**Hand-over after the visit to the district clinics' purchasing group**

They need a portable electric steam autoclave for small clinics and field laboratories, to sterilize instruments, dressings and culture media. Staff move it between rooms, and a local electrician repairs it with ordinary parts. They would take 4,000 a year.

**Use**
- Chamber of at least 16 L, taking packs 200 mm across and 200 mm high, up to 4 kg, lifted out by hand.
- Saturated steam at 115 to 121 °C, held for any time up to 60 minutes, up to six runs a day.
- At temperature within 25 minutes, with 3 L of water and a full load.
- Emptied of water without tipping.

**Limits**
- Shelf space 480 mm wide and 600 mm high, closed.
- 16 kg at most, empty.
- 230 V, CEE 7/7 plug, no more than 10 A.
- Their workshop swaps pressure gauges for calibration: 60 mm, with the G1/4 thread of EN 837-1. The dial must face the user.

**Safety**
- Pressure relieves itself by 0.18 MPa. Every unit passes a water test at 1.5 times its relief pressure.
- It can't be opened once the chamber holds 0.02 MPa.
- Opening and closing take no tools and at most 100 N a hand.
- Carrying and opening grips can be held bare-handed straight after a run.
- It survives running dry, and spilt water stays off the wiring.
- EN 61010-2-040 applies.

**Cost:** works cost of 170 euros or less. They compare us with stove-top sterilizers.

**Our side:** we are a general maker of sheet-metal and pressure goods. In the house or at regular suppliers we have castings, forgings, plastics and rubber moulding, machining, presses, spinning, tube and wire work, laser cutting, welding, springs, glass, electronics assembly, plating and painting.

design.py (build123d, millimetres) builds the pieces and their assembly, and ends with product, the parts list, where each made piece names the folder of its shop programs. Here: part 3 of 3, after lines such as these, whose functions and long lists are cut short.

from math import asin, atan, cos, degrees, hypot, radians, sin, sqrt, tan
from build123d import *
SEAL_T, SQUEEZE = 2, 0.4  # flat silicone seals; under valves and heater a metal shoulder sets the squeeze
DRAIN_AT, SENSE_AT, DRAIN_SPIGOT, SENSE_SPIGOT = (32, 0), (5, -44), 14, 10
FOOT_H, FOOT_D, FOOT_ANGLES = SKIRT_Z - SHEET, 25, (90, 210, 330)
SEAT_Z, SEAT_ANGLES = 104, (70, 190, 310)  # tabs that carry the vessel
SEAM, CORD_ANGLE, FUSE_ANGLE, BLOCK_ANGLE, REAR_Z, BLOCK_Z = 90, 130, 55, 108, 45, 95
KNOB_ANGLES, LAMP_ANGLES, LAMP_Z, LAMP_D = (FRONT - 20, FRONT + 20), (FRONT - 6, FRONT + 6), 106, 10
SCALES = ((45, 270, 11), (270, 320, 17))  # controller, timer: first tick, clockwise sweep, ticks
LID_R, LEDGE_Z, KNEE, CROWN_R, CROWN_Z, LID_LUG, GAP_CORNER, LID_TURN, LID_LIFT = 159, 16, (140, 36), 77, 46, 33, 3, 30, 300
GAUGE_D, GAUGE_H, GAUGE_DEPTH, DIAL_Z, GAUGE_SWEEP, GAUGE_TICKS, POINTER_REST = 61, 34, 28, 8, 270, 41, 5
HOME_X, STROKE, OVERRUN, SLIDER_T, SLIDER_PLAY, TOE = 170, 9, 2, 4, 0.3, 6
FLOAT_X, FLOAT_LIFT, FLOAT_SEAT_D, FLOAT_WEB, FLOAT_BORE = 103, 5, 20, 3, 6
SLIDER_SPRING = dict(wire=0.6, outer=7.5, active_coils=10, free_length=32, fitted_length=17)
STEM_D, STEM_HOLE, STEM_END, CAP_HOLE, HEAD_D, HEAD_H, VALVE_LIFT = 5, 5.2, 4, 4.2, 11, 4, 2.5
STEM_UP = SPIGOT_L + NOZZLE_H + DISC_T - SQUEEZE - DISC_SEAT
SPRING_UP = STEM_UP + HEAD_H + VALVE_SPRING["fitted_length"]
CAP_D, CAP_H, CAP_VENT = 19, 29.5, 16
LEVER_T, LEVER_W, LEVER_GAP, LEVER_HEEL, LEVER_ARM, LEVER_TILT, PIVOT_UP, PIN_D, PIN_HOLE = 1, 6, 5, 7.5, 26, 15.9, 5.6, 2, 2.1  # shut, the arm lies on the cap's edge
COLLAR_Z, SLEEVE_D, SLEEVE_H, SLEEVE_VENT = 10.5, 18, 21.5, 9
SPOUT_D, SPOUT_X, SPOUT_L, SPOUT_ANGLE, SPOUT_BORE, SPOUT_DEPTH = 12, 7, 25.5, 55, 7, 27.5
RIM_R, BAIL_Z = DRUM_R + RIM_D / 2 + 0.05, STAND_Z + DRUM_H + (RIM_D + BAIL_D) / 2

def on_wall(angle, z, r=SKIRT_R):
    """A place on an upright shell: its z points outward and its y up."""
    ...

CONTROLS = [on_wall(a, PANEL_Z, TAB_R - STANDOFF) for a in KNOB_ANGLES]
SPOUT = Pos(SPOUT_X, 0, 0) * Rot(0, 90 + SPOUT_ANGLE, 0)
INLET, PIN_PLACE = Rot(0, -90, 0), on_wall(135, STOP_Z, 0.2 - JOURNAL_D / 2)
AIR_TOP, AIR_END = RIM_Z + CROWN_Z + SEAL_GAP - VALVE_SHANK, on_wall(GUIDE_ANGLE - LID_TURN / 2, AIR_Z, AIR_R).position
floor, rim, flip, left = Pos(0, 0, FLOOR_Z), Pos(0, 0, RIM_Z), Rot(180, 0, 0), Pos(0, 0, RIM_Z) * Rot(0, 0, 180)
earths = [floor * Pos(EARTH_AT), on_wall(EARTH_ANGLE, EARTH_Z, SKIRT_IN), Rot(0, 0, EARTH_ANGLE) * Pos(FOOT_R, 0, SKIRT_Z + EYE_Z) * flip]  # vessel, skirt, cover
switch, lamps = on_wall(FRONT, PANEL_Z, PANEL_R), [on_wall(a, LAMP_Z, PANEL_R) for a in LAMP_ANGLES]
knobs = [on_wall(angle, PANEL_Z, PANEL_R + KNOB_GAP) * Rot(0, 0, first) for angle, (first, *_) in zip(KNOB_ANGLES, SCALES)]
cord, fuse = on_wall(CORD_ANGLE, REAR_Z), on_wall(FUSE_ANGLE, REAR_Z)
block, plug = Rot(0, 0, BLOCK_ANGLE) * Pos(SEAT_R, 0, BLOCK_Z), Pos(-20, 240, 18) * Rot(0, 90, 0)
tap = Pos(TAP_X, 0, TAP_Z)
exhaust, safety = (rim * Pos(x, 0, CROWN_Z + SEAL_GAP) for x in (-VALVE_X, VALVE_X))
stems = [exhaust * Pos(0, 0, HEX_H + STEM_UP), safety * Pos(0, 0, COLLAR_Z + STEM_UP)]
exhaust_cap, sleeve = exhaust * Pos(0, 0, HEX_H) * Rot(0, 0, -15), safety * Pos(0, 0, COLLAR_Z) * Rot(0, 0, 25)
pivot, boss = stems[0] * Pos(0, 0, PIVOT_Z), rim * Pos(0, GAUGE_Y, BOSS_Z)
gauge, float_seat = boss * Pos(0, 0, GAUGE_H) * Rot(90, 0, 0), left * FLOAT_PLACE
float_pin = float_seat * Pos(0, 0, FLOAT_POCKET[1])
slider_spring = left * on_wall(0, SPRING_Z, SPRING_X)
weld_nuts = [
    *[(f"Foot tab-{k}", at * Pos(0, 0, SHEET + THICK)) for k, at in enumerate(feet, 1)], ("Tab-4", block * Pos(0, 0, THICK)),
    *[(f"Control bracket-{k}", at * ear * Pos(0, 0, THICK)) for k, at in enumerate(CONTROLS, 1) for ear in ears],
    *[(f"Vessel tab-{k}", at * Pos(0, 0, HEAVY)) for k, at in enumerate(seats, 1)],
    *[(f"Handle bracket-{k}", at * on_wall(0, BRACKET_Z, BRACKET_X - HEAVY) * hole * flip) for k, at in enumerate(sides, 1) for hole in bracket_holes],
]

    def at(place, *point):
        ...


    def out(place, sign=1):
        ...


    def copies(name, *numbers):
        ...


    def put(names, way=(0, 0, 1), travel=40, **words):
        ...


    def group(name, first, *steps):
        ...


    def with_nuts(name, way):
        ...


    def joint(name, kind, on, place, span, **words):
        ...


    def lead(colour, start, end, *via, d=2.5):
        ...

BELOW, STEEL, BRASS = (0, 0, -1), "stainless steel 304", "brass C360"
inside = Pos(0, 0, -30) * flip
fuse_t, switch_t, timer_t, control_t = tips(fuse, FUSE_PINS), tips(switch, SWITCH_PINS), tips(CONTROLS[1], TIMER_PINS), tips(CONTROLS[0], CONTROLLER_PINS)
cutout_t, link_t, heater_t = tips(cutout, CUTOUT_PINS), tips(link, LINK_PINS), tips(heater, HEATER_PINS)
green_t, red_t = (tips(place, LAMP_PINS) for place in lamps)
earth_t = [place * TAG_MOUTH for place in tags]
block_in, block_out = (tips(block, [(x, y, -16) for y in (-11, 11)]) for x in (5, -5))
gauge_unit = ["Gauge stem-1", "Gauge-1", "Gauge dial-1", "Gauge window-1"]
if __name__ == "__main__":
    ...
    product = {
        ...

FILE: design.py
        "joins": [
            *[[c, "Skirt-1", "weld"] for c in (*copies("Tab", 1, 2, 3, 4), *copies("Foot tab", 1, 2, 3), *copies("Control bracket", 1, 2))],  # spot welds
            *[[c, "Vessel-1", "weld"] for c in (*copies("Vessel tab", 1, 2, 3), *copies("Handle bracket", 1, 2))],  # resistance welds
            *[[f"Weld nut-{k}", host, "weld"] for k, (host, _) in enumerate(weld_nuts, 1)],  # projection welds
            *[[c, "Vessel-1", "weld"] for c in ("Weld stud-1", "Earth stud-1")], ["Earth stud-2", "Skirt-1", "weld"],  # stud welds
            *[[c, "Lid-1", "weld"] for c in copies("Lid tab", 1, 2, 3, 4)],  # spot welds
            *[[c, "Drum shell-1", "weld"] for c in (*copies("Drum ear", 1, 2), "Hose guide-1")],  # spot welds
            ["Drain boss-1", "Vessel-1", "weld"], ["Sensing nipple-1", "Vessel-1", "weld"], ["Drain tube-1", "Drain boss-1", "weld"], ["Standpipe-1", "Sensing nipple-1", "weld"],  # TIG
            ["Gauge boss-1", "Lid-1", "weld"], ["Float seat-1", "Lid-1", "weld"], ["Drum bottom-1", "Drum shell-1", "weld"], ["Drum rim-1", "Drum shell-1", "weld"],  # TIG
            ["Overlay-1", "Skirt-1", "glue"], ["Skirt label-1", "Skirt-1", "glue"], ["Lid label-1", "Lid-1", "glue"], ["Skirt seal-1", "Skirt-1", "glue"], ["Skirt seal-1", "Vessel-1", "glue"],
            *[[c, "Drain hose-1", "clamp"] for c in copies("Drain clip", 1, 2)], ["Air hose clip-1", "Air hose-1", "clamp"],
            *[["Drain hose-1", c, "press"] for c in ("Drain tube-1", "Tap tail-1")], ["Air hose-1", "Exhaust seat-1", "press"],
            *[[c, "Skirt-1", "snap"] for c in ("Switch-1", "Green lamp-1", "Red lamp-1")],
            *[[f"Insert-{k}", f"Lid handle-{(k + 1) // 2}", "overmould"] for k in (1, 2, 3, 4)], ["Grip pin-1", "Lever grip-1", "press"],
            ["Knob clip-1", "Knob-1", "press"], ["Knob clip-2", "Knob-2", "press"], ["Knob clip-1", "Controller shaft-1", "clamp"], ["Knob clip-2", "Timer shaft-1", "clamp"],
            ["Stop pin-1", "Tap spindle-1", "press"], ["Index cap-1", "Tap knob-1", "press"],
            ["Gasket-1", "Lid-1", "snap"],  # it has no barb: the whole ring is folded in and springs out behind the lugs
            ["Valve disc-1", "Exhaust stem-1", "press"], ["Valve disc-2", "Safety stem-1", "press"],
            *[["Sealing wire-1", c, "tie"] for c in ("Adjuster-1", "Valve tag-1", "Safety seat-1")], ["Wire crimp-1", "Sealing wire-1", "crimp"],
            ["Stand-1", "Vessel-1", "rests"], ["Drum bottom-1", "Stand-1", "rests"],
        ],
        "joints": [
            joint("lid", "turn-slide", "frame", rim, {"turn": [0, LID_TURN], "slide": [0, LID_LIFT]}, after={"lid.turn": LID_TURN}, comes_out=True, holds_by="hand"),  # shut, the gasket's friction keeps it
            joint("slider", "slide", "lid", slider_spring, [-STROKE, OVERRUN]),
            joint("float", "slide", "lid", float_pin, [0, FLOAT_LIFT + SQUEEZE], holds_by="load"),
            joint("exhaust", "slide", "lid", stems[0], [0, VALVE_LIFT]),
            joint("lever", "hinge", "exhaust", pivot * Rot(90, 0, 0), [0, 180 + 2 * LEVER_TILT], holds_by=["Lever-1", "Exhaust cap-1"]),
            joint("safety", "slide", "lid", stems[1], [0, VALVE_LIFT]),
            joint("pointer", "hinge", "lid", gauge * flip, [0, GAUGE_SWEEP - POINTER_REST], holds_by="load"),
            joint("tap", "hinge", "frame", tap, [0, 90], holds_by=["Tap seat-1", "Tap spindle-1"]),
            joint("pressure", "hinge", "frame", CONTROLS[0] * flip, [0, SCALES[0][1]], holds_by=["Controller-1", "Controller shaft-1"]),
            joint("timer", "hinge", "frame", CONTROLS[1] * flip, [0, SCALES[1][1]], holds_by=["Timer-1", "Timer shaft-1"]),  # its motor runs it back to zero while the vessel is at pressure
            joint("rocker", "hinge", "frame", switch * INLET, [0, 20], holds_by=["Switch-1", "Rocker-1"]),
            joint("bail", "hinge", "frame", on_wall(0, BAIL_Z, 0), [0, 180], after={"lid.turn": LID_TURN, "lid.slide": LID_LIFT}, holds_by="hand"),
        ],
        "stops": [
            {"joint": "slider", "at": -STROKE, "between": ["Slider-1", "Lid-1"]},
            {"joint": "slider", "at": OVERRUN, "between": ["Slider-1", "Lid handle-1"]},
            {"joint": "lid.turn", "at": 0, "between": ["Lid handle-1", "Body handle-1"]},
            {"joint": "exhaust", "at": VALVE_LIFT, "between": ["Exhaust stem-1", "Exhaust cap-1"]},
            {"joint": "safety", "at": VALVE_LIFT, "between": ["Safety stem-1", "Safety sleeve-1"]},
            *[{"joint": "tap", "at": end, "between": ["Stop pin-1", "Tap body-1"]} for end in (0, 90)],
            *[{"joint": "bail", "at": end, "between": ["Bail-1", "Drum rim-1"]} for end in (0, 180)],
        ],
        "followers": [
            {"joint": "slider", "between": ["Slider-1", "Body handle-1"], "toward": -1},
            {"joint": "exhaust", "between": ["Lever-1", "Exhaust cap-1"], "toward": -1},
        ],
        "springs": [
            {"copy": "Slider spring-1", "from": ["slider", at(slider_spring)], "to": ["lid", at(slider_spring, 0, 0, SLIDER_SPRING["fitted_length"])]},
            *[{"copy": f"Valve spring-{k + 1}", "from": [body, at(stems[k], 0, 0, HEAD_H)], "to": ["lid", at(stems[k], 0, 0, SPRING_UP - STEM_UP)]} for k, body in enumerate(("exhaust", "safety"))],
        ],
        "cables": [  # silicone leads with sleeved receptacles, and ring lugs on the heater
            lead("black", plug * flip, cord * Pos(0, 0, -30), [at(cord, 0, 0, 25), out(cord, -1)], d=8),
            lead("brown", cord * inside, block_in[0]), lead("blue", cord * inside, block_in[1]),
            lead("green", cord * inside, earth_t[1]), lead("green", earth_t[3], earth_t[0]), lead("green", earth_t[4], earth_t[2]),
            lead("brown", block_out[0], fuse_t[0]), lead("brown", fuse_t[1], switch_t[0]), lead("brown", switch_t[2], timer_t[0]), lead("brown", timer_t[1], control_t[0]),
            lead("brown", control_t[1], cutout_t[0]), lead("brown", cutout_t[1], link_t[0]), lead("brown", link_t[1], heater_t[0]),
            lead("blue", block_out[1], switch_t[1]), lead("blue", switch_t[3], heater_t[1]),
            lead("brown", link_t[1], green_t[0], [[18, -30, 58], [0, -1, 0]], d=1.6), lead("blue", green_t[1], switch_t[3], d=1.6),
            lead("brown", control_t[2], red_t[0], d=1.6), lead("blue", red_t[1], green_t[1], d=1.6),
            lead("brown", control_t[2], timer_t[2], d=1.6), lead("blue", timer_t[3], red_t[1], d=1.6),
        ],
        "order": [
            {"put": ["Skirt-1"]},
            *[put(f"Tab-{k + 1}", out(on_wall(a, 0), -1)) for k, a in enumerate(SEAT_ANGLES)],
            *[step for name, a in zip((*copies("Foot tab", 1, 2, 3), "Tab-4", *copies("Control bracket", 1, 2)), (*FOOT_ANGLES, BLOCK_ANGLE, *KNOB_ANGLES))
              for step in with_nuts(name, out(on_wall(a, 0), -1))],
            *[put(name, out(earths[1], -1)) for name in ("Earth stud-2", "Earth tag-2", "Stud nut-3", "Earth tag-4", "Earth tag-5", "Stud nut-5")],
            put("Overlay-1", out(switch)), put("Skirt label-1", (-1, 0, 0)),
            put(["Controller-1", "Controller shaft-1"], out(CONTROLS[0], -1), 50), put(copies("Control screw", 1, 2), out(CONTROLS[0], -1), 90),
            put(["Timer-1", "Timer shaft-1"], out(CONTROLS[1], -1), 50), put(copies("Control screw", 3, 4), out(CONTROLS[1], -1)),
            put(["Switch-1", "Rocker-1"], out(switch)), put("Green lamp-1", out(lamps[0])), put("Red lamp-1", out(lamps[1])),
            put("Cord gland-1", out(cord)), put("Gland nut-1", out(cord, -1)), put("Plug-1"),
            put("Fuse holder-1", out(fuse), 60), put("Thin nut-1", out(fuse, -1), 60),
            put("Terminal block-1", out(on_wall(BLOCK_ANGLE, 0), -1)), put("Block screw-1", BELOW),
            group("vessel", "Vessel-1",
                  put("Drain boss-1", BELOW), put("Drain tube-1", BELOW), group("nipple", "Sensing nipple-1", put("Standpipe-1")), put("@nipple", BELOW, 80),
                  *[step for name in copies("Vessel tab", 1, 2, 3) for step in with_nuts(name, BELOW)], put(["Weld stud-1", "Earth stud-1"], BELOW),
                  *with_nuts("Handle bracket-1", (-1, 0, 0)), *with_nuts("Handle bracket-2", (1, 0, 0)),
                  put(copies("Heater seal", 1, 2, 3), travel=320), put("Heater-1", travel=350), put(copies("Heater nut", 1, 2, 3), BELOW), put("Cutout-1", BELOW, 60),
                  put(["Thermal fuse-1", "Earth tag-1"], BELOW), put(copies("Stud nut", 1, 2), BELOW),  # probe and fuse lie in heat paste
                  *[put(name, (1, 0, 0), 70) for name in ("Drain hose-1", *copies("Drain clip", 1, 2))]),
            put("@vessel", travel=120), put(copies("Vessel screw", 1, 2, 3), BELOW, 100), {"put": ["Skirt seal-1"], "in_place": "poured"},
            group("sensing line", "Sensing tube-1", {"put": copies("Flare nut", 1, 2), "along": "Sensing tube-1"}),
            put("@sensing line", BELOW, 100),
            group("spindle", "Tap spindle-1", put("Spindle ring-1")),
            group("tail", "Tap tail-1", put("Seat ring-1", (1, 0, 0)), put("Tap seat-1", (1, 0, 0))),
            group("tap", "Tap body-1", put("@spindle"), put("Stop pin-1", out(PIN_PLACE)), put("@tail", (-1, 0, 0))),
            put("Back nut-3", BELOW, 70), put("@tap", (1, 0, 0)), put("Tap knob-1"), put("Tap screw-1"), put("Index cap-1"),
            group("cover", "Cover-1", put("Earth screw-1", BELOW), put("Earth tag-3"), put("Stud nut-4")),
            put("@cover", BELOW), *[put(copies(name, 1, 2, 3), BELOW) for name in ("Foot", "Foot spacer", "Foot washer", "Foot screw")],
            *[group(f"knob {k}", f"Knob-{k}", put(f"Knob clip-{k}", out(place, -1))) for k, place in enumerate(knobs, 1)],
            *[put(f"@knob {k + 1}", out(place)) for k, place in enumerate(CONTROLS)],
            put("Stand-1", travel=310),
            group("drum", "Drum shell-1", put("Drum bottom-1", BELOW), put("Drum rim-1"), put("Hose guide-1", travel=220), put("Bail-1"), put("Drum ear-1", (1, 0, 0)), put("Drum ear-2", (-1, 0, 0))),
            put("@drum", travel=260),
            group("left handle", "Lid handle-1", put(copies("Insert", 1, 2), BELOW), group("slider", "Slider-1", put("Slider spring-1", (-1, 0, 0))), put("@slider", BELOW, 70)),
            group("right handle", "Lid handle-2", put(copies("Insert", 3, 4), BELOW)),  # both handles come from the mould with their inserts in them
            group("exhaust stem", "Exhaust stem-1", put("Valve disc-1", BELOW)),
            group("safety stem", "Safety stem-1", put("Valve disc-2", BELOW)),
            group("exhaust valve", "Exhaust seat-1", put("@exhaust stem"), put("Valve spring-1"), put("Exhaust cap-1"),                   group("lever", "Lever-1", put("Lever grip-1", out(pivot * Rot(0, 90 + LEVER_TILT, 0))), put("Grip pin-1", (0, -1, 0))),
                  put("@lever"), put("Lever rivet-1", (0, -1, 0))),
            group("safety valve", "Safety seat-1", put("@safety stem"), put("Valve spring-2"), put("Safety sleeve-1"),
                  group("adjuster", "Adjuster-1", put("Thin nut-2", BELOW)), put("@adjuster"), put("Lift button-1")),

            group("lid", "Lid-1", put("Gauge boss-1"), put("Float seat-1", out(float_seat)), put(copies("Lid tab", 1, 2), (-1, 0, 0)), put(copies("Lid tab", 3, 4), (1, 0, 0)),
                  put("Lid label-1"), put(copies("Valve seal", 1, 2)), put("@exhaust valve"), put("@safety valve"), put(copies("Back nut", 1, 2), BELOW, 60),
                  put("Gauge ring-1"), put([*gauge_unit, "Gauge pointer-1"]), put("Float pin-1", out(float_seat)), put("Float seal-1", out(float_seat, -1), 60),
                  put("@left handle", travel=70), put("@right handle", travel=70), put(copies("Lid screw", 1, 2, 3, 4), BELOW), put("Gasket-1", BELOW),
                  put(["Valve tag-1", "Wire crimp-1"], (0, -1, 0)), {"put": ["Sealing wire-1"], "in_place": "threaded"},
                  group("air hose", "Air hose-1", put("Air hose clip-1")), put("@air hose", BELOW, 60)),
            put("@lid", travel=260, turn={"at": at(rim), "axis": [0, 0, 1], "angle": LID_TURN}),
            put("Body handle-1", BELOW), put(copies("Handle screw", 1, 2), (-1, 0, 0), 70), put("Body handle-2", BELOW), put(copies("Handle screw", 3, 4), (1, 0, 0), 70),
        ],
        "show": [
            {"move": {"rocker": 20, "pressure": 200, "timer": 160, "lever": 90 + LEVER_TILT}, "seconds": 1},
            {"light": True, "seconds": 0.3},
            {"move": {"lever": 0, "float": FLOAT_LIFT + SQUEEZE, "pointer": 74}, "seconds": 0.8},
            {"move": {"timer": 0}, "seconds": 0.8},
            {"light": False, "seconds": 0.2},
            {"move": {"rocker": 0, "lever": 90 + LEVER_TILT, "pointer": 0, "float": 0}, "seconds": 0.8},
            {"move": {"lid.turn": LID_TURN}, "seconds": 0.8},
            {"move": {"lid.slide": LID_LIFT}, "seconds": 0.9},
            {"move": {"bail": 90, "tap": 90}, "seconds": 0.7},
        ],
        "carries": [{"on": ["Drum bottom-1"], "newtons": 50}],
        "spec": {
            "size": [435, None, 535], "grams": 13000, "volts": 230, "watts": 2000, "hot": {"Heater-1": 135}, "mates": [["Gauge boss-1", "G1/4"]],
            "loads": [{"in": "Vessel-1", "bar": 1.65}, {"in": "Lid-1", "bar": 1.65}, *[{"on": c, "newtons": 110, "way": [0, 0, 1]} for c in copies("Body handle", 1, 2)]],
            "flows": [
                {"of": "water", "bar": 1.4, "in": at(floor, *DRAIN_AT, -6), "out": at(tap * SPOUT, 0, 0, SPOUT_L - 6), "open": {"tap": 90}, "shut": {"tap": 0, "float": FLOAT_LIFT + SQUEEZE}, "bore": 4},
                {"of": "steam", "bar": 1.65, "in": at(safety, 0, 0, -6), "out": at(sleeve, 0, -5, SLEEVE_VENT - 2), "open": {"safety": VALVE_LIFT}, "shut": {"safety": 0, "float": FLOAT_LIFT + SQUEEZE}, "bore": 3},
                {"of": "steam", "bar": 1.4, "in": at(Pos(AIR_END), 0, 0, 6), "out": at(exhaust_cap, 0, -7.5, CAP_VENT), "open": {"lever": 90 + LEVER_TILT}, "shut": {"lever": 0, "float": FLOAT_LIFT + SQUEEZE}, "bore": 3},
            ],
        },
    }
